Protein laboratories often need to shrink a few millilitres of dilute sample to a drop, or move it into another buffer, without losing the protein. They need a single-use centrifugal ultrafiltration concentrator with a 100 kDa cut-off. It is filled by pipette, spun in the rotors they already own, and emptied by pipette. The filtrate must be kept until the user chooses to pour it away. A spin that runs too long must not dry the sample out. In fixed-angle rotors, a marked way round is acceptable.

The maker is a laboratory-ware firm with clean rooms, a toolroom, plastics moulding, extrusion, thermoforming, machining, printing, bonding and welding. Its suppliers offer filter media, films, elastomers, glass and metal parts.

| Need | Target or limit |
|---|---|
| Yearly volume | 1,000,000 |
| Sample | 2 to 6 mL |
| Rotor cavity | for 15 mL conical tubes: hole 17.2 to 17.5 mm, seat closing over the last 23 mm from about 16 to 5 mm; unit centres 24 mm apart or more, also at their tops |
| Spin | 4,000 g swinging; 10,000 g at 25° fixed; 5,000 g at 45° fixed |
| Overall length | 135 mm at most |
| Dry mass | 14 g at most |
| Time to concentrate 6 mL of dilute sample at 4,000 g | 15 min at most |
| Sample left, however long the spin | 20 to 50 µL |
| Recovery | with a 0.6 mm gel-loading tip that reaches 75 mm |
| Level | readable at each mL when filling, and below 0.5 mL after a spin; within 10% |
| Getting at the filtrate | by hand, 25 N at most; must not fall apart when lifted full |
| Closing torque, if any | 0.5 N·m at most |
| Tipped over, full | no sample lost |
| Environment | 4 to 40 °C, pH 4 to 8, wiped with 70% ethanol |

---

**What the spin does to 6 mL**

The rotor sets the loads. I take heights from the rim of the lower tube. The 6 mL level stands at 37.7 mm and the filter's foot at −14.3 mm, a column of 52 mm. At 4,000 g that gives 1,000 × 39,240 × 0.052 = 2.0 MPa. At 10,000 g and 25° the radial head is about 25 mm, which gives 2.5 MPa, so I design for 25 bar.

The full, capped filter weighs about 13.5 g. Its push along the axis at 10,000 g is 0.0135 × 98,100 × sin 25° = 560 N. At 5,000 g and 45° both the pressure and the push are lower. Every gram above the tube adds 41 N, so most walls stay near 1 mm.

**Where the filter area goes**

A flat disc across the bottom is the simplest filter. In a 14.65 mm bore with a 0.8 mm sealed border it has only 134 mm² open, and the spin packs the retained protein onto it. One upright membrane escapes the packing but offers about 125 mm².

Two upright membranes, back to back on a wedge-shaped blade, give about 2.5 cm². The spin then sweeps protein along them towards the foot. Fifteen minutes for 6 mL asks for 6 / (2.5 × 15) = 0.16 mL/min per cm². The channel between them tapers 3° a side, from 5 mm at the tube's rim to 3.5 mm at the sill.

**Stopping before the sample is dry**

Windows that ran to the bottom would let the last drop through. Mine end at a sill, with a closed pocket 3.7 mm deep below it. The pocket and the widening above it hold about 24 + 9 = 33 µL in a swinging bucket.

In a 25° rotor the liquid surface lies 25° off the tube's axis. I cut the windows' lower flanks at that same angle, so the cheek beyond the outward flank holds liquid too. This works only with a narrow edge of the blade facing outward, so the scales there mark the way round. The sills are bevelled at 40° to lead a pipette tip into the pocket, which is 1.1 mm thick at its floor and 64.8 mm below the mouth.

**Holding a 0.25 mm membrane against 25 bar**

Each window passes 2.5 MPa × 125 mm² = about 310 N to its membrane. The membrane needs a support that still drains, so a sleeve surrounds the blade. Behind each membrane it has nine half-round grooves 0.6 mm wide at 1 mm pitch, leaving 0.4 mm lands. The support walls are 1.5 mm thick, with a 1 mm rib behind each.

Clamping alone could seal the border, but the sleeve squeezes it by only 0.04 mm, and normal moulding scatter would use that up. A bead 0.5 mm wide and 0.1 mm high is therefore melted into the border first. The shared 3° taper keeps the sleeve off the membranes until the last 0.04 / tan 3° = 0.8 mm of travel.

**A lower tube that comes off by hand**

The tube must hold the filtrate below the blade, fit the rotor and pull off. It is 74 mm long and 16.7 mm across at the rim, and holds about 6.3 mL below the blade's nose.

A plain press fit 0.15 mm tight all round would stretch the rim by 0.15 / 14.65 = 1.0%. At a modulus of 2,350 MPa that is 24 MPa, held for the product's life, against about 14 MPa that polycarbonate bears for long. Two opposite pads 4 mm wide and 10 mm long bend the mouth oval instead. Across both, they overlap the bore by 0.15 mm, because at 0.2 mm the tightest tubes might take more than 25 N to pull off. I estimate 10 MPa and a 7.5 N pull, both to be tested.

The sleeve's collar rests on the tube's rim and carries the 560 N. The contact ring is about 34 mm², so it sees 16 MPa; the tube wall above the cone sees 560 / 47.6 = 12 MPa.

**Letting air in but not liquid out**

Filtrate leaving a sealed reservoir would expand 1.5 mL of air to 7.5 mL, a vacuum of about 0.8 bar. At 4,000 g that balances 2 mm of liquid, so flow would stall above the sill.

A 1 mm hole in the cap would hold back only 4 × 0.072 / 0.001 = 290 Pa of water, too little for an inverted unit. Instead, a 0.4 × 0.15 mm notch crosses the body's rim, and a groove passes the cap's lip on the opposite side. A full load at 25° wets only the rim more than about 4 mm outward of the axis, so one end always stays dry. The notch's meniscus holds 0.072 × 1.1 / 0.06 × 1,000 = 1,300 Pa of water; the inverted column presses with about 350 Pa.

Below, displaced air leaves the tube by two 1 × 0.4 mm vents under the collar.

**Materials and moulding**

Levels are read through up to three walls, so body, sleeve and tube are clear polycarbonate. Polypropylene stands ethanol better, but it is hazy and less stiff. It suits the cap, whose lip must flex.

At a million a year all four are injection moulded:

- **Body:** two side halves form neck, frames and windows, and close on a long polished core. The bore has 0.5° draft.
- **Sleeve:** two plates without slides, so its grooves and coring run along the draw.
- **Tube:** gated in its thicker tip.
- **Cap:** an unscrewing core, with 24 notches in the mouth to hold the cap while the core turns.

The polyethersulfone membranes are bought die-cut, 10.4 × 17.7 mm.

**Order of assembly**

1. Ink the scales and put the body on a mandrel.
2. Lay each membrane in its recess, skin inward, and heat-seal it.
3. Push on the sleeve, weld its collar ultrasonically to the body's shoulder, and leak-test with air.
4. Push on the tube and screw on the cap.

**Check against the brief**

- **Volume:** 1,000,000 a year suits moulding throughout. Not costed.
- **Sample:** met. 6 mL leaves 9.1 mm to the rim.
- **Rotor cavity:** met. The body is under 16.9 mm below the cap, and the sprung tube rim is estimated at 16.9 mm, or 17.03 mm with the tightest mouldings. The 22.8 mm caps clear each other by 1.2 mm.
- **Spin:** to be tested. The pocket wall, taken as a strip fixed at its ends, sees 2.5 × 6.65² / (2 × 1.15²) = 42 MPa against a yield of about 62. Heat-seal strength is unproven, and so is the cap's seal, which sees up to 5 bar on its outward side at 25°.
- **Length:** met, 122 mm.
- **Dry mass:** met, 11.6 g.
- **Time:** to be tested with real protein.
- **Sample left:** met in a swinging bucket, 33 µL. About 30 µL is expected in fixed rotors with the scales outward, to be tested. Missed if the unit is put in the wrong way round: it may keep only about 2 µL.
- **Recovery:** met, 64.8 mm reach. At 25° the 46° funnel may hold back another 16 µL. That stays open: the funnel must become steeper than 65° to drain, which makes the unit longer, and the tip's reach leaves 10 mm for it.
- **Level:** to be tested. The 6 mL mark lies 1.7 mm inside the cap's skirt, so it is read with the cap off.
- **Getting at the filtrate:** to be tested. About 7.5 N is expected. The pull grows with the pads' overlap, which scatters by at most 0.13 mm, as the rim does. With an overlap of 0.2 mm, the tightest mouldings with high friction might reach 27 N; with 0.15 mm they reach 27 × 0.28 / 0.33 = 23 N. The smaller overlap costs the loosest tubes some grip: they fall from 3 N to 3 × 0.02 / 0.07 = 0.9 N, against 0.1 N for the full tube's weight. The tightest rims reach 10 × 0.28 / 0.15 = 19 MPa, past the 14 MPa they bear for long. Before release, closer moulding must keep the overlap under 0.15 × 14 / 10 = 0.21 mm, or the pads must be redrawn; the rims must then be checked for crazing with ethanol.
- **Closing torque:** to be tested, about 0.4 N·m expected.
- **Tipped over:** the notch holds on paper, also with 70% ethanol at about 450 Pa. To be tested. The cap is not aerosol-tight.
- **Environment:** the plastics suit the temperatures and pH. Ethanol on the stressed tube rim is to be tested.

design.py (build123d, millimetres) builds the pieces and their assembly, and ends with product, the parts list, where each made piece names the folder of its shop programs. Its other words: bodies: what moves as one, the first standing still; joins: how the copies of a body hold; joints: a tree, each at 0 in the pose drawn; holds_by: the pair that keeps a setting, or hand, or load; flexible: thin and springy; stops: copies that meet at the end of a range; order: each copy with the way it comes from, and how far; show: about six seconds of the product at work; stands: false if it is held, hung or bolted down; comes_out: pulls right out; tube: a soft hose that may be pinched shut; yearly: how many are made in a year; spec: the ratings, loads, sizes and flows of such a product; turn: leaves its place by turning.

FILE: design.py
"""Centrifugal ultrafiltration concentrator, 6 mL, 100 kDa."""
from math import radians, sin, tan

from build123d import *


LENGTH = 122
WALL = 1
DRAFT = 0.5
EDGE = 0.3
ROTOR_ANGLE = 25  # of the steepest fixed rotor, in which the scales face outward

# Filtrate tube; heights from its tip
TUBE_LENGTH, CONE_LENGTH = 74, 23  # for the rotor cavity of a 15 mL conical tube
TUBE_D, TUBE_BORE = 16.7, 14.65  # takes the filtrate inside a wall thick enough to fill
TIP_D, TIP_BORE, TIP_FLOOR, TIP_ROUND, KNEE_ROUND = 5, 3, 2, 0.7, 6
LEAD_IN = 0.2

# Cap; heights from its mouth
CAP_D, CAP_HEIGHT, CAP_DRAFT, CAP_ROUND = 22.8, 12, 1, 1.2
CAP_TOP = 1.2
CAP_MOUTH_D, CAP_MOUTH_DEPTH = 20.2, 2.5
NOTCHES, NOTCH_R, NOTCH_DEPTH, NOTCH_HEIGHT = 24, 0.8, 0.35, 1.2  # hold the cap while its core unscrews
FLUTES, FLUTE_R, FLUTE_DEPTH, FLUTE_START = 36, 1.3, 0.25, 1.7
DIMPLE_D, DIMPLE_DEPTH, PIP_D = 3, 0.2, 1
THREAD_D, THREAD_LENGTH, PITCH, STARTS = 18.8, 7.5, 2, 2  # a round right-hand thread to no standard
LEAD = STARTS * PITCH
LIP_HEIGHT, LIP_LAND, LIP_WALL, LIP_TIGHT = 3.6, 3, 0.6, 0.2  # plug seal
CEILING = CAP_HEIGHT - CAP_TOP

# Sleeve; heights from the tube's rim
COLLAR_D, COLLAR_HEIGHT, SLEEVE_LENGTH, SLEEVE_DRAFT = 16.5, 5, 16, 0.6
COLLAR_BORE, DIRECTOR = 14.1, 0.3  # the energy director melts into the body's shoulder
PAD_WIDTH, SEAT_LENGTH, SEAT_TIGHT, SPIGOT_PLAY = 4, 10, 0.15, 0.45  # friction seat in the tube's mouth
DRAINS, DRAIN_WIDTH, DRAIN_PITCH = 9, 0.6, 1  # half-round grooves behind each membrane
SUPPORT, RIB, SLOT_ROUND, CORING_ROUND = 1.5, 1, 0.15, 0.6  # support walls and the coring behind them
VENT_WIDTH, VENT_DEPTH, VENT_ANGLE = 1, 0.4, 30

# Body; heights from the tube's rim
BODY_D = 16.9  # 15 mL conical tube, under the thread
CAP_AT = LENGTH - CAP_HEIGHT - TUBE_LENGTH
MOUTH = CAP_AT + CEILING
THREAD_FROM = CAP_AT + CAP_MOUTH_DEPTH
THREAD_TO = THREAD_FROM + THREAD_LENGTH
FLARE, FLARE_DEPTH = 0.35, 2.4  # the mouth clears the lip's root, so that the lip can bend
BREATHER_WIDTH, BREATHER_DEPTH = 0.4, 0.15  # so fine that it passes air and holds liquid back
FUNNEL_TOP, FUNNEL_SLOPE = 8.7, 46
FUNNEL_DROP = 1.4  # the floor's thickness along the axis
CHANNEL, WEDGE = 5, 3  # between the membranes at the tube's rim; degrees a side
BLADE_D, BLADE_PLAY, CHANNEL_WIDTH = 12, 0.04, 9.3  # the sleeve backs the window posts
WINDOW_WIDTH, WINDOW_TOP, WINDOW_ROUND = 8.8, 1.8, 1  # 1.25 cm2 each
SILL, SILL_ROUND, SILL_LAND, SILL_SLOPE = -14.3, 2.5, 0.15, 40  # the windows' lower edge; its bevel leads a pipette tip into the pocket
POCKET_WIDTH, POCKET_DEPTH, POCKET_ROUND, CHANNEL_ROUND = 6.8, 3.7, 1.2, 0.45  # dead stop of 30 microlitres
BLADE_LENGTH, NOSE_ROUND = POCKET_DEPTH + WALL - SILL, 1.2  # the nose stands out below the sleeve
CHANNEL_TICKS = (-11.6, -8.6, -6, -1.3)  # 0.1, 0.2, 0.3 and 0.5 mL, true for this channel
RESERVOIR_TICKS = (7.9, 14.1, 20.2, 26.1, 32, 37.7)  # 1 to 6 mL, true for a wall of 1
TICK_WIDTH, TICK_DEPTH, LONG_TICK, SHORT_TICK, TICK_ANGLE = 0.3, 0.1, 3.6, 1.2, 24

# Membrane
MEMBRANE, BORDER = 0.25, 0.8  # porous, on a fleece; it laps the window all round
BEAD_WIDTH, BEAD_HEIGHT = 0.5, 0.1  # round each window; heat sealing melts it into the border's pores
RECESS, RECESS_PLAY = 0.15, 0.1  # in each face of the blade
SLOT_GAP = 0.21  # from frame to support wall: the wall presses the sealed border lightly, against peeling
SUPPORT_TOP = WINDOW_TOP + BORDER


def rise(run, angle=DRAFT):
    return run * tan(radians(angle))


def corner(sketch, r, z):
    return sketch.vertices().sort_by_distance((r, z))[0]


def reservoir_r(z):
    """Outside radius of the reservoir."""
    return BODY_D / 2 - rise(THREAD_FROM - z)


def spigot_r(z):
    """Outside radius of the sleeve below its collar."""
    return (TUBE_BORE - SPIGOT_PLAY) / 2 + rise(z, SLEEVE_DRAFT)


def frame_x(z):
    """From the axis to a window frame, on which a membrane lies."""
    return CHANNEL / 2 + rise(z, WEDGE)


def blade_r(z):
    """Radius of the blade's narrow edges."""
    return BLADE_D / 2 + rise(z)


# Each window frame at the tube's rim, Z outward
FRAMES = [Rot(Z=turn) * Location((frame_x(0), 0, 0), (0, 90 + WEDGE, 90)) for turn in (0, 180)]


def wedge(bottom, top, grow):
    """Front outline of the blade, grown on each side."""
    right = [(frame_x(z) + grow, z) for z in (bottom, top)]
    return right + [(-x, z) for x, z in reversed(right)]


def window(grow=0, width=WINDOW_WIDTH, top=WINDOW_TOP):
    """Outline of a window. Its flanks lie level in the fixed rotor, so that the cheek beyond them keeps the dead stop."""
    half, radius = width / 2 + grow, SILL_ROUND + grow
    point = SILL + SILL_ROUND - radius / sin(radians(ROTOR_ANGLE))
    knee = point + rise(half, 90 - ROTOR_ANGLE)
    with BuildSketch() as outline:
        Polygon((0, point), (half, knee), (half, top + grow), (-half, top + grow), (-half, knee), align=None)
        fillet(outline.vertices().sort_by(Axis.Y)[1:], WINDOW_ROUND + grow)
        fillet(corner(outline, 0, point), radius)
    return outline.sketch


def sample_room():
    """Reservoir, funnel, throat and dead-stop pocket: what the body's long core forms."""
    floor, bore = SILL - POCKET_DEPTH, reservoir_r(FUNNEL_TOP) - WALL
    pocket, channel, brim = POCKET_WIDTH / 2, CHANNEL_WIDTH / 2, SILL - rise(WALL, SILL_SLOPE)
    ledge = brim + rise(channel - pocket, FUNNEL_SLOPE)
    with BuildPart() as room:
        with BuildSketch(Plane.YZ) as side:
            right = [(pocket - rise(brim - floor, WEDGE), floor), (pocket, brim), (channel, ledge), (channel + rise(FUNNEL_TOP - ledge), FUNNEL_TOP)]
            Polygon(*right, *[(-y, z) for y, z in reversed(right)], align=None)
            fillet(side.vertices().sort_by(Axis.Y)[:-2], POCKET_ROUND)
        extrude(amount=CHANNEL, both=True)
        with BuildSketch(Plane.XZ):
            Polygon(*wedge(floor, FUNNEL_TOP, -WALL), align=None)
        extrude(amount=BLADE_D, both=True, mode=Mode.INTERSECT)
        fillet(room.faces().sort_by(SortBy.AREA)[-2:].edges().sort_by(Axis.Z)[:-2], CHANNEL_ROUND)
        # Bevels on sills and flanks, within the channel's width
        with BuildSketch(Location((frame_x(SILL) - SILL_LAND - rise(SILL), 0, 0), (0, 90 + DRAFT, 90))):
            add(window(top=FUNNEL_TOP))
        mirror(extrude(amount=-WALL, taper=-SILL_SLOPE), about=Plane.YZ)
        extrude(side.sketch, amount=CHANNEL, both=True, mode=Mode.INTERSECT)
        with BuildSketch(Plane.XZ) as half:
            Polygon((0, FUNNEL_TOP - rise(bore, FUNNEL_SLOPE)), (bore, FUNNEL_TOP), (reservoir_r(MOUTH - FLARE_DEPTH) - WALL, MOUTH - FLARE_DEPTH),
                    (reservoir_r(MOUTH) - WALL + FLARE, MOUTH), (0, MOUTH), align=None)
            fillet(corner(half, bore, FUNNEL_TOP), WALL)
        revolve(axis=Axis.Z)
    return room.part


def breather():
    """Air crosses the rim, runs half round the flare and passes the cap's lip on the far side: in any rotor one end stays dry."""
    with BuildPart() as grooves:
        with BuildSketch(Plane.XZ):
            with Locations((0, MOUTH)):
                Rectangle(reservoir_r(MOUTH) + FLARE, BREATHER_DEPTH, align=(Align.MIN, Align.MAX))
                Rectangle(reservoir_r(MOUTH) - WALL + LIP_TIGHT / 2 + BREATHER_DEPTH, LIP_HEIGHT + WALL, align=Align.MAX)
        extrude(amount=BREATHER_WIDTH / 2, both=True)
    return grooves.part


def tick(radius, z, length, angle=0):
    """One scale mark on a round face, at an angle from the front."""
    with BuildPart() as mark:
        with BuildSketch(Plane.XY.offset(z).rotated((0, 0, angle))):
            Rectangle(length, radius + WALL, align=(Align.CENTER, Align.MAX))
            Circle(radius - TICK_DEPTH, mode=Mode.SUBTRACT)
        extrude(amount=TICK_WIDTH / 2, both=True)
    return mark.part


def make_body():
    crest, flank = THREAD_D / 2, rise((THREAD_D - BODY_D) / 2, 30)
    apex = FUNNEL_TOP - FUNNEL_DROP - rise(reservoir_r(FUNNEL_TOP) - WALL, FUNNEL_SLOPE)
    with BuildPart() as body:
        # Blade: a drafted round with two wedge flats, which narrows round the pocket
        with BuildSketch(Plane.XZ):
            Polygon((0, -BLADE_LENGTH), ((POCKET_WIDTH + WALL) / 2, -BLADE_LENGTH), (blade_r(SILL), SILL),
                    (blade_r(COLLAR_HEIGHT), COLLAR_HEIGHT), (0, COLLAR_HEIGHT), align=None)
        revolve(axis=Axis.Z)
        with BuildSketch(Plane.XZ):
            Polygon(*wedge(-BLADE_LENGTH, COLLAR_HEIGHT, RECESS), align=None)
        extrude(amount=BLADE_D, both=True, mode=Mode.INTERSECT)
        fillet(body.edges().group_by(Axis.Z)[0], NOSE_ROUND)
        # The flanks and top of each recess locate a membrane over its bead
        with BuildSketch(*FRAMES):
            add(window(BORDER + RECESS_PLAY, BLADE_D))
        extrude(amount=MEMBRANE, mode=Mode.SUBTRACT)
        with BuildSketch(*FRAMES):
            add(window((BORDER + BEAD_WIDTH) / 2))
            add(window((BORDER - BEAD_WIDTH) / 2), mode=Mode.SUBTRACT)
        extrude(amount=BEAD_HEIGHT)
        # Funnel, shoulder, reservoir and threaded neck
        with BuildSketch(Plane.XZ) as half:
            Polygon((0, apex), (rise(COLLAR_HEIGHT - apex, 90 - FUNNEL_SLOPE), COLLAR_HEIGHT), (reservoir_r(COLLAR_HEIGHT), COLLAR_HEIGHT),
                    (reservoir_r(THREAD_FROM - flank), THREAD_FROM - flank), (crest, THREAD_FROM), (crest, THREAD_TO),
                    (reservoir_r(MOUTH) + FLARE, MOUTH), (0, MOUTH), align=None)
            fillet(corner(half, BODY_D / 2, COLLAR_HEIGHT), EDGE)
        revolve(axis=Axis.Z)
        add(sample_room(), mode=Mode.SUBTRACT)
        for way in (1, -1):
            extrude(Plane.YZ * window(), amount=way * CHANNEL, taper=-DRAFT, mode=Mode.SUBTRACT)
        # Breather, and its slot through the thread
        add(breather(), mode=Mode.SUBTRACT)
        with Locations((reservoir_r(MOUTH) + FLARE, 0, MOUTH)):
            Box(WALL, BREATHER_WIDTH, CEILING, align=(Align.MIN, Align.CENTER, Align.MAX), mode=Mode.SUBTRACT)
        # Scales, sunk and inked; the mark for 1 mL is doubled
        add([tick(blade_r(z), z, LONG_TICK) for z in CHANNEL_TICKS], mode=Mode.SUBTRACT)
        add([tick(reservoir_r(z), z, SHORT_TICK, TICK_ANGLE) for z in RESERVOIR_TICKS], mode=Mode.SUBTRACT)
        add(tick(reservoir_r(RESERVOIR_TICKS[0]), RESERVOIR_TICKS[0], SHORT_TICK, -TICK_ANGLE), mode=Mode.SUBTRACT)
    return body.part


def sleeve_bore():
    """The collar's recess, the wedge slot and its drain grooves: what the sleeve's wedge core forms."""
    with BuildPart() as bore:
        with Locations((0, 0, -SLEEVE_LENGTH)):
            Cone(blade_r(-SLEEVE_LENGTH) + BLADE_PLAY / 2, blade_r(COLLAR_HEIGHT) + BLADE_PLAY / 2, SLEEVE_LENGTH + COLLAR_HEIGHT, align=None)
        with BuildSketch(Plane.XZ):
            Polygon(*wedge(-SLEEVE_LENGTH, COLLAR_HEIGHT, SLOT_GAP), align=None)
        extrude(amount=BLADE_D, both=True, mode=Mode.INTERSECT)
        fillet(bore.edges().filter_by(Plane.XY, reverse=True), SLOT_ROUND)
        with Locations((0, 0, SUPPORT_TOP)):
            Cone(COLLAR_BORE / 2 - rise(COLLAR_HEIGHT - SUPPORT_TOP, SLEEVE_DRAFT), COLLAR_BORE / 2, COLLAR_HEIGHT - SUPPORT_TOP, align=None)
        # The rounded mouth leads the membranes in
        fillet(bore.faces().filter_by(Plane.XY).sort_by(Axis.Z)[1].edges(), EDGE)
        with Locations(*FRAMES), Locations((0, 0, SLOT_GAP)), GridLocations(DRAIN_PITCH, 0, DRAINS, 1):
            Cylinder(DRAIN_WIDTH / 2, 2 * BLADE_LENGTH, rotation=(90, 0, -90))
        with Locations((0, 0, -SLEEVE_LENGTH)):
            Cylinder(COLLAR_D, SLEEVE_LENGTH + COLLAR_HEIGHT, align=None, mode=Mode.INTERSECT)
    return bore.part


def coring():
    """Four pockets behind the support walls, open toward the tube. They leave a rib from each wall to the shell."""
    shell, depth = spigot_r(-SLEEVE_LENGTH) - WALL, SLEEVE_LENGTH + SUPPORT_TOP - WALL
    with BuildPart() as pockets:
        with Locations((0, 0, -SLEEVE_LENGTH)):
            Cone(shell, shell - rise(depth, SLEEVE_DRAFT), depth, arc_size=90, align=None)
        with BuildSketch(Plane.XZ):
            Polygon(*wedge(-BLADE_LENGTH, COLLAR_HEIGHT, SLOT_GAP + SUPPORT), align=None)
        extrude(amount=BLADE_D, both=True, mode=Mode.SUBTRACT)
        split(bisect_by=Plane((0, RIB / 2, -SLEEVE_LENGTH), z_dir=(0, 1, -rise(1, SLEEVE_DRAFT))))
        fillet(pockets.edges().filter_by(Plane.XY, reverse=True), CORING_ROUND)
        mirror(about=Plane.XZ)
        mirror(about=Plane.YZ)
    return pockets.part


def make_sleeve():
    seat, spigot, end, collar = (TUBE_BORE + SEAT_TIGHT) / 2, spigot_r(0), spigot_r(-SLEEVE_LENGTH), COLLAR_D / 2
    seam = (COLLAR_BORE / 2 + collar - EDGE) / 2
    with BuildPart() as pads:
        with BuildSketch(Plane.XZ):
            Polygon((end, -SEAT_LENGTH - WALL), (seat - rise(SEAT_LENGTH), -SEAT_LENGTH), (seat, 0), (end, 0), align=None)
        revolve(axis=Axis.Z)
        with BuildSketch():
            Rectangle(2 * TUBE_D, PAD_WIDTH)
        extrude(amount=-SLEEVE_LENGTH, taper=SLEEVE_DRAFT, mode=Mode.INTERSECT)
    with BuildPart() as sleeve:
        # Spigot, collar and energy director
        with BuildSketch(Plane.XZ) as half:
            Polygon((0, -SLEEVE_LENGTH), (end, -SLEEVE_LENGTH), (spigot, 0),
                    (collar, 0), (collar + rise(COLLAR_HEIGHT, SLEEVE_DRAFT), COLLAR_HEIGHT), (0, COLLAR_HEIGHT), align=None)
            chamfer([corner(half, end, -SLEEVE_LENGTH), corner(half, collar, COLLAR_HEIGHT)], EDGE)
            Polygon((seam - DIRECTOR, COLLAR_HEIGHT), (seam + DIRECTOR, COLLAR_HEIGHT), (seam, COLLAR_HEIGHT + DIRECTOR), align=None)
        revolve(axis=Axis.Z)
        # Two long pads guide the tube and spring it oval
        add(pads.part)
        add(sleeve_bore(), mode=Mode.SUBTRACT)
        add(coring(), mode=Mode.SUBTRACT)
        # Air rises round the spigot and leaves by two vents under the collar
        with BuildSketch():
            Rectangle(2 * COLLAR_D, VENT_WIDTH, rotation=VENT_ANGLE)
            Circle(spigot, mode=Mode.SUBTRACT)
        extrude(amount=VENT_DEPTH, mode=Mode.SUBTRACT)
    return sleeve.part


def make_filtrate_tube():
    knee, tip, bore = TUBE_D / 2 - rise(TUBE_LENGTH - CONE_LENGTH), TIP_D / 2, TUBE_BORE / 2
    wall, floor = TUBE_D / 2 - bore, TIP_BORE / 2
    with BuildPart() as tube:
        with BuildSketch(Plane.XZ) as half:
            Polygon((0, 0), (tip, 0), (knee, CONE_LENGTH), (TUBE_D / 2, TUBE_LENGTH), (bore + LEAD_IN, TUBE_LENGTH),
                    (bore, TUBE_LENGTH - 2 * EDGE), (knee - wall, CONE_LENGTH), (floor, TIP_FLOOR), (0, TIP_FLOOR), align=None)
            fillet(half.vertices().group_by(Axis.Y)[2], KNEE_ROUND)
            fillet([corner(half, tip, 0), corner(half, floor, TIP_FLOOR)], TIP_ROUND)
        revolve(axis=Axis.Z)
    return tube.part


def make_cap():
    outer, mouth, thread = CAP_D / 2, CAP_MOUTH_D / 2, THREAD_D / 2
    lip = reservoir_r(MOUTH - LIP_LAND) - WALL + LIP_TIGHT / 2
    with BuildPart() as flute:
        Sphere(FLUTE_R)
        Cylinder(FLUTE_R, CAP_HEIGHT, align=None)
    with BuildPart() as cap:
        with BuildSketch(Plane.XZ) as half:
            Polygon((mouth, 0), (outer, 0), (outer - rise(CAP_HEIGHT, CAP_DRAFT), CAP_HEIGHT), (0, CAP_HEIGHT), (0, CEILING),
                    (thread, CEILING), (thread, CAP_MOUTH_DEPTH), (mouth, CAP_MOUTH_DEPTH - rise(mouth - thread, 30)), align=None)
            fillet(corner(half, outer, CAP_HEIGHT), CAP_ROUND)
            fillet([*half.vertices().group_by(Axis.Y)[0], corner(half, thread, CEILING)], EDGE)
            # Plug lip, with a lead-in
            Polygon((lip + rise(LIP_LAND), CEILING), (lip - LIP_WALL - rise(LIP_HEIGHT, CAP_DRAFT), CEILING), (lip - LIP_WALL, CEILING - LIP_HEIGHT),
                    (lip - LIP_TIGHT, CEILING - LIP_HEIGHT), (lip, CEILING - LIP_LAND), align=None)
        revolve(axis=Axis.Z)
        with Locations((0, 0, FLUTE_START)), PolarLocations(outer + FLUTE_R - FLUTE_DEPTH, FLUTES, start_angle=180 / FLUTES):
            add(flute.part, rotation=(0, -CAP_DRAFT, 0), mode=Mode.SUBTRACT)
        # Dimple round the gate's pip
        with BuildSketch(Plane.XY.offset(CAP_HEIGHT)):
            Circle(DIMPLE_D / 2)
            Circle(PIP_D / 2, mode=Mode.SUBTRACT)
        extrude(amount=-DIMPLE_DEPTH, mode=Mode.SUBTRACT)
        # Notches round the mouth
        with PolarLocations(mouth + NOTCH_DEPTH - NOTCH_R, NOTCHES, start_angle=180 / NOTCHES):
            Cone(NOTCH_R, NOTCH_R - rise(NOTCH_HEIGHT, CAP_DRAFT), NOTCH_HEIGHT, align=None, mode=Mode.SUBTRACT)
    return cap.part


def make_membrane():
    with BuildPart() as membrane:
        with BuildSketch():
            add(window(BORDER))
        extrude(amount=MEMBRANE)
    return membrane.part


def along(height, front=0, up=0):
    return [TUBE_LENGTH + height, -front, CAP_D / 2 + up]


LYING = (0, 90, 0)
UNSCREW, LIP_FREE, PULL_OFF = 360 * THREAD_LENGTH / LEAD, 360 * LIP_LAND / 2 / LEAD, BLADE_LENGTH + WALL
CAP_GRIP, TUBE_GRIP = along(CAP_AT + CAP_HEIGHT / 2, CAP_D / 2), along(-TUBE_LENGTH / 3, TUBE_D / 2)
BODY_GRIP = along(CAP_AT / 2, reservoir_r(CAP_AT / 2))
VENT_MOUTH = Vector(COLLAR_D / 2 - EDGE, 0).rotate(Axis.Z, VENT_ANGLE)

if __name__ == "__main__":
    membrane = make_membrane()
    assembly = Compound(children=[
        Location(along(0), LYING) * make_body(),  # Body-1
        Location(along(0), LYING) * FRAMES[0] * membrane,  # Membrane-1
        Location(along(0), LYING) * FRAMES[1] * membrane,  # Membrane-2
        Location(along(0), LYING) * make_sleeve(),  # Sleeve-1
        Location(along(-TUBE_LENGTH), LYING) * make_filtrate_tube(),  # Filtrate tube-1
        Location(along(CAP_AT), LYING) * make_cap(),  # Cap-1
    ])

product = {
    "name": "Centrifugal ultrafiltration concentrator, 6 mL, 100 kDa",
    "yearly": 1000000,
    "stands": False,  # a hand, rack or rotor holds it
    "pieces": {
        "Body": {"folder": "body", "material": "PC", "finish": "clear",
                 "threads": [{"male": True, "d": THREAD_D, "pitch": PITCH, "starts": STARTS, "from": [0, 0, THREAD_FROM], "to": [0, 0, THREAD_TO]}]},
        "Membrane": {"bought": f"PES ultrafiltration membrane 100 kDa, die-cut {WINDOW_WIDTH + 2 * BORDER:g} x {WINDOW_TOP - SILL + 2 * BORDER:g} x {MEMBRANE}",
                     "material": "polyethersulfone", "finish": "white plastic", "grams": 0.02, "flexible": True},
        "Sleeve": {"folder": "sleeve", "material": "PC", "finish": "clear"},
        "Filtrate tube": {"folder": "filtrate_tube", "material": "PC", "finish": "clear"},
        "Cap": {"folder": "cap", "material": "PP medical", "finish": "#0570d4 plastic",
                "threads": [{"male": False, "d": THREAD_D, "pitch": PITCH, "starts": STARTS, "from": [0, 0, CAP_MOUTH_DEPTH], "to": [0, 0, CEILING]}]},
    },
    "bodies": {"filter": ["Body-1", "Membrane-1", "Membrane-2", "Sleeve-1"], "cap": ["Cap-1"], "tube": ["Filtrate tube-1"]},
    # Each membrane is heat-sealed to its frame before the sleeve goes on; the collar is welded ultrasonically, the horn on its underside
    "joins": [["Membrane-1", "Body-1", "weld"], ["Membrane-2", "Body-1", "weld"], ["Sleeve-1", "Body-1", "weld"]],
    "joints": [
        # The cap is held by its plug lip and by thread friction, and lifts off at the end of the thread
        {"name": "cap", "type": "screw", "on": "filter", "moves": "cap", "at": along(CAP_AT), "axis": [1, 0, 0], "pitch": LEAD,
         "range": [0, UNSCREW], "comes_out": True, "holds_by": ["Cap-1", "Body-1"]},
        {"name": "tube", "type": "turn-slide", "on": "filter", "moves": "tube", "at": along(0), "axis": [-1, 0, 0],
         "range": {"slide": [0, PULL_OFF], "turn": [-180, 180]}, "comes_out": True, "holds_by": ["Filtrate tube-1", "Sleeve-1"]},
    ],
    "stops": [{"joint": "cap", "at": 0, "between": ["Cap-1", "Body-1"]},
              {"joint": "tube.slide", "at": 0, "between": ["Filtrate tube-1", "Sleeve-1"]}],
    "order": [
        {"put": ["Body-1"]},
        {"put": ["Membrane-1"], "from": [0, 0, -1], "travel": 8},
        {"put": ["Membrane-2"], "from": [0, 0, 1], "travel": 8},
        {"put": ["Sleeve-1"], "from": [-1, 0, 0], "travel": PULL_OFF + COLLAR_HEIGHT},
        {"put": ["Filtrate tube-1"], "from": [-1, 0, 0], "travel": PULL_OFF},
        {"put": ["Cap-1"], "from": [1, 0, 0], "travel": CAP_HEIGHT},
    ],
    "show": [{"move": {"cap": UNSCREW}, "seconds": 1.8}, {"move": {"cap": 0}, "seconds": 1.8},
             {"move": {"tube.slide": PULL_OFF}, "seconds": 1.2}, {"move": {"tube.slide": 0}, "seconds": 1.2}],
    "spec": {
        "size": [LENGTH, CAP_D, CAP_D], "grams": 11.6, "range_c": [4, 40],
        "rcf": 10000,  # in a 25 degree rotor, scales outward; 4000 in a swinging bucket
        "mates": [["Filtrate tube-1", "tube 15"]],  # tube, collar and body form this outline together
        "wetted": ["Body-1", "Membrane-1", "Membrane-2", "Sleeve-1", "Filtrate tube-1", "Cap-1"], "meets": ["water", "ethanol"],
        # At 10000 g and 25 degrees: the push along the axis under the full, capped filter of 13.5 g, and the head of liquid at the sill.
        # The rotor bears on the whole cone, and the pressure falls to nothing at the liquid's surface
        "loads": [{"on": "Filtrate tube-1", "newtons": 560, "way": [1, 0, 0], "at": along(-TUBE_LENGTH)}, {"in": "Body-1", "bar": 25}],
        "flows": [
            {"of": "water", "in": along(CAP_AT), "out": along(SILL / 2, up=frame_x(SILL))},  # sample to a membrane
            {"of": "water", "in": along(SILL / 2, up=frame_x(SILL / 2) + MEMBRANE + DRAIN_WIDTH / 4), "out": along(-TUBE_LENGTH / 2)},  # filtrate
            {"of": "air", "in": along(-TUBE_LENGTH / 2), "out": along(VENT_DEPTH / 2, VENT_MOUTH.Y, VENT_MOUTH.X)},  # out of the tube
            {"of": "air", "in": along(THREAD_FROM, up=EDGE - THREAD_D / 2), "out": along(THREAD_FROM)},  # through the breather into the reservoir
        ],
        "acts": [
            {"act": "screw cap open", "joint": "cap", "from": 0, "to": UNSCREW, "grip": "Cap-1", "at": CAP_GRIP, "hold": "Body-1",
             "by": [["Cap-1", "Body-1"]], "curve": [[0, 0], [3, 230], [25, 155], [LIP_FREE, 3], [UNSCREW, 2]], "source": "worked"},
            {"act": "screw cap close", "joint": "cap", "from": UNSCREW, "to": 0, "grip": "Cap-1", "at": CAP_GRIP, "hold": "Body-1",
             "by": [["Cap-1", "Body-1"]], "curve": [[UNSCREW, 2], [LIP_FREE, 3], [25, 160], [0, 400]], "source": "worked"},
            {"act": "tube from hole", "mate": "tube 15 hole", "grip": "Cap-1", "at": CAP_GRIP,
             "curve": [[0, 0], [1, 0.17], [100, 0.17]], "source": "worked"},
            # The body is held by its reservoir while the other hand moves the pipette
            {"act": "pipette from the pocket", "mate": "gel-loading tip 0.6", "grip": "Body-1", "at": BODY_GRIP,
             "curve": [[0, 0], [MOUTH - SILL, 0], [MOUTH - SILL + POCKET_DEPTH, 0.3]], "source": "worked"},
            {"act": "pull filtrate tube off", "joint": "tube.slide", "from": 0, "to": PULL_OFF, "grip": "Filtrate tube-1", "at": TUBE_GRIP, "hold": "Body-1",
             "by": [["Filtrate tube-1", "Sleeve-1"]], "curve": [[0, 0], [0.1, 7.5], [SEAT_LENGTH / 2, 3], [SEAT_LENGTH, 0.2], [PULL_OFF, 0.1]], "source": "worked"},
            {"act": "pour filtrate", "grip": "Filtrate tube-1", "at": TUBE_GRIP, "curve": [[0, 0.1], [120, 0.04]], "source": "worked"},
            {"act": "push filtrate tube on", "joint": "tube.slide", "from": PULL_OFF, "to": 0, "grip": "Filtrate tube-1", "at": TUBE_GRIP, "hold": "Body-1",
             "by": [["Filtrate tube-1", "Sleeve-1"]], "curve": [[PULL_OFF, 0.1], [SEAT_LENGTH, 0.2], [SEAT_LENGTH / 2, 3], [0.1, 7.5], [0, 15]], "source": "worked"},
        ],
    },
}
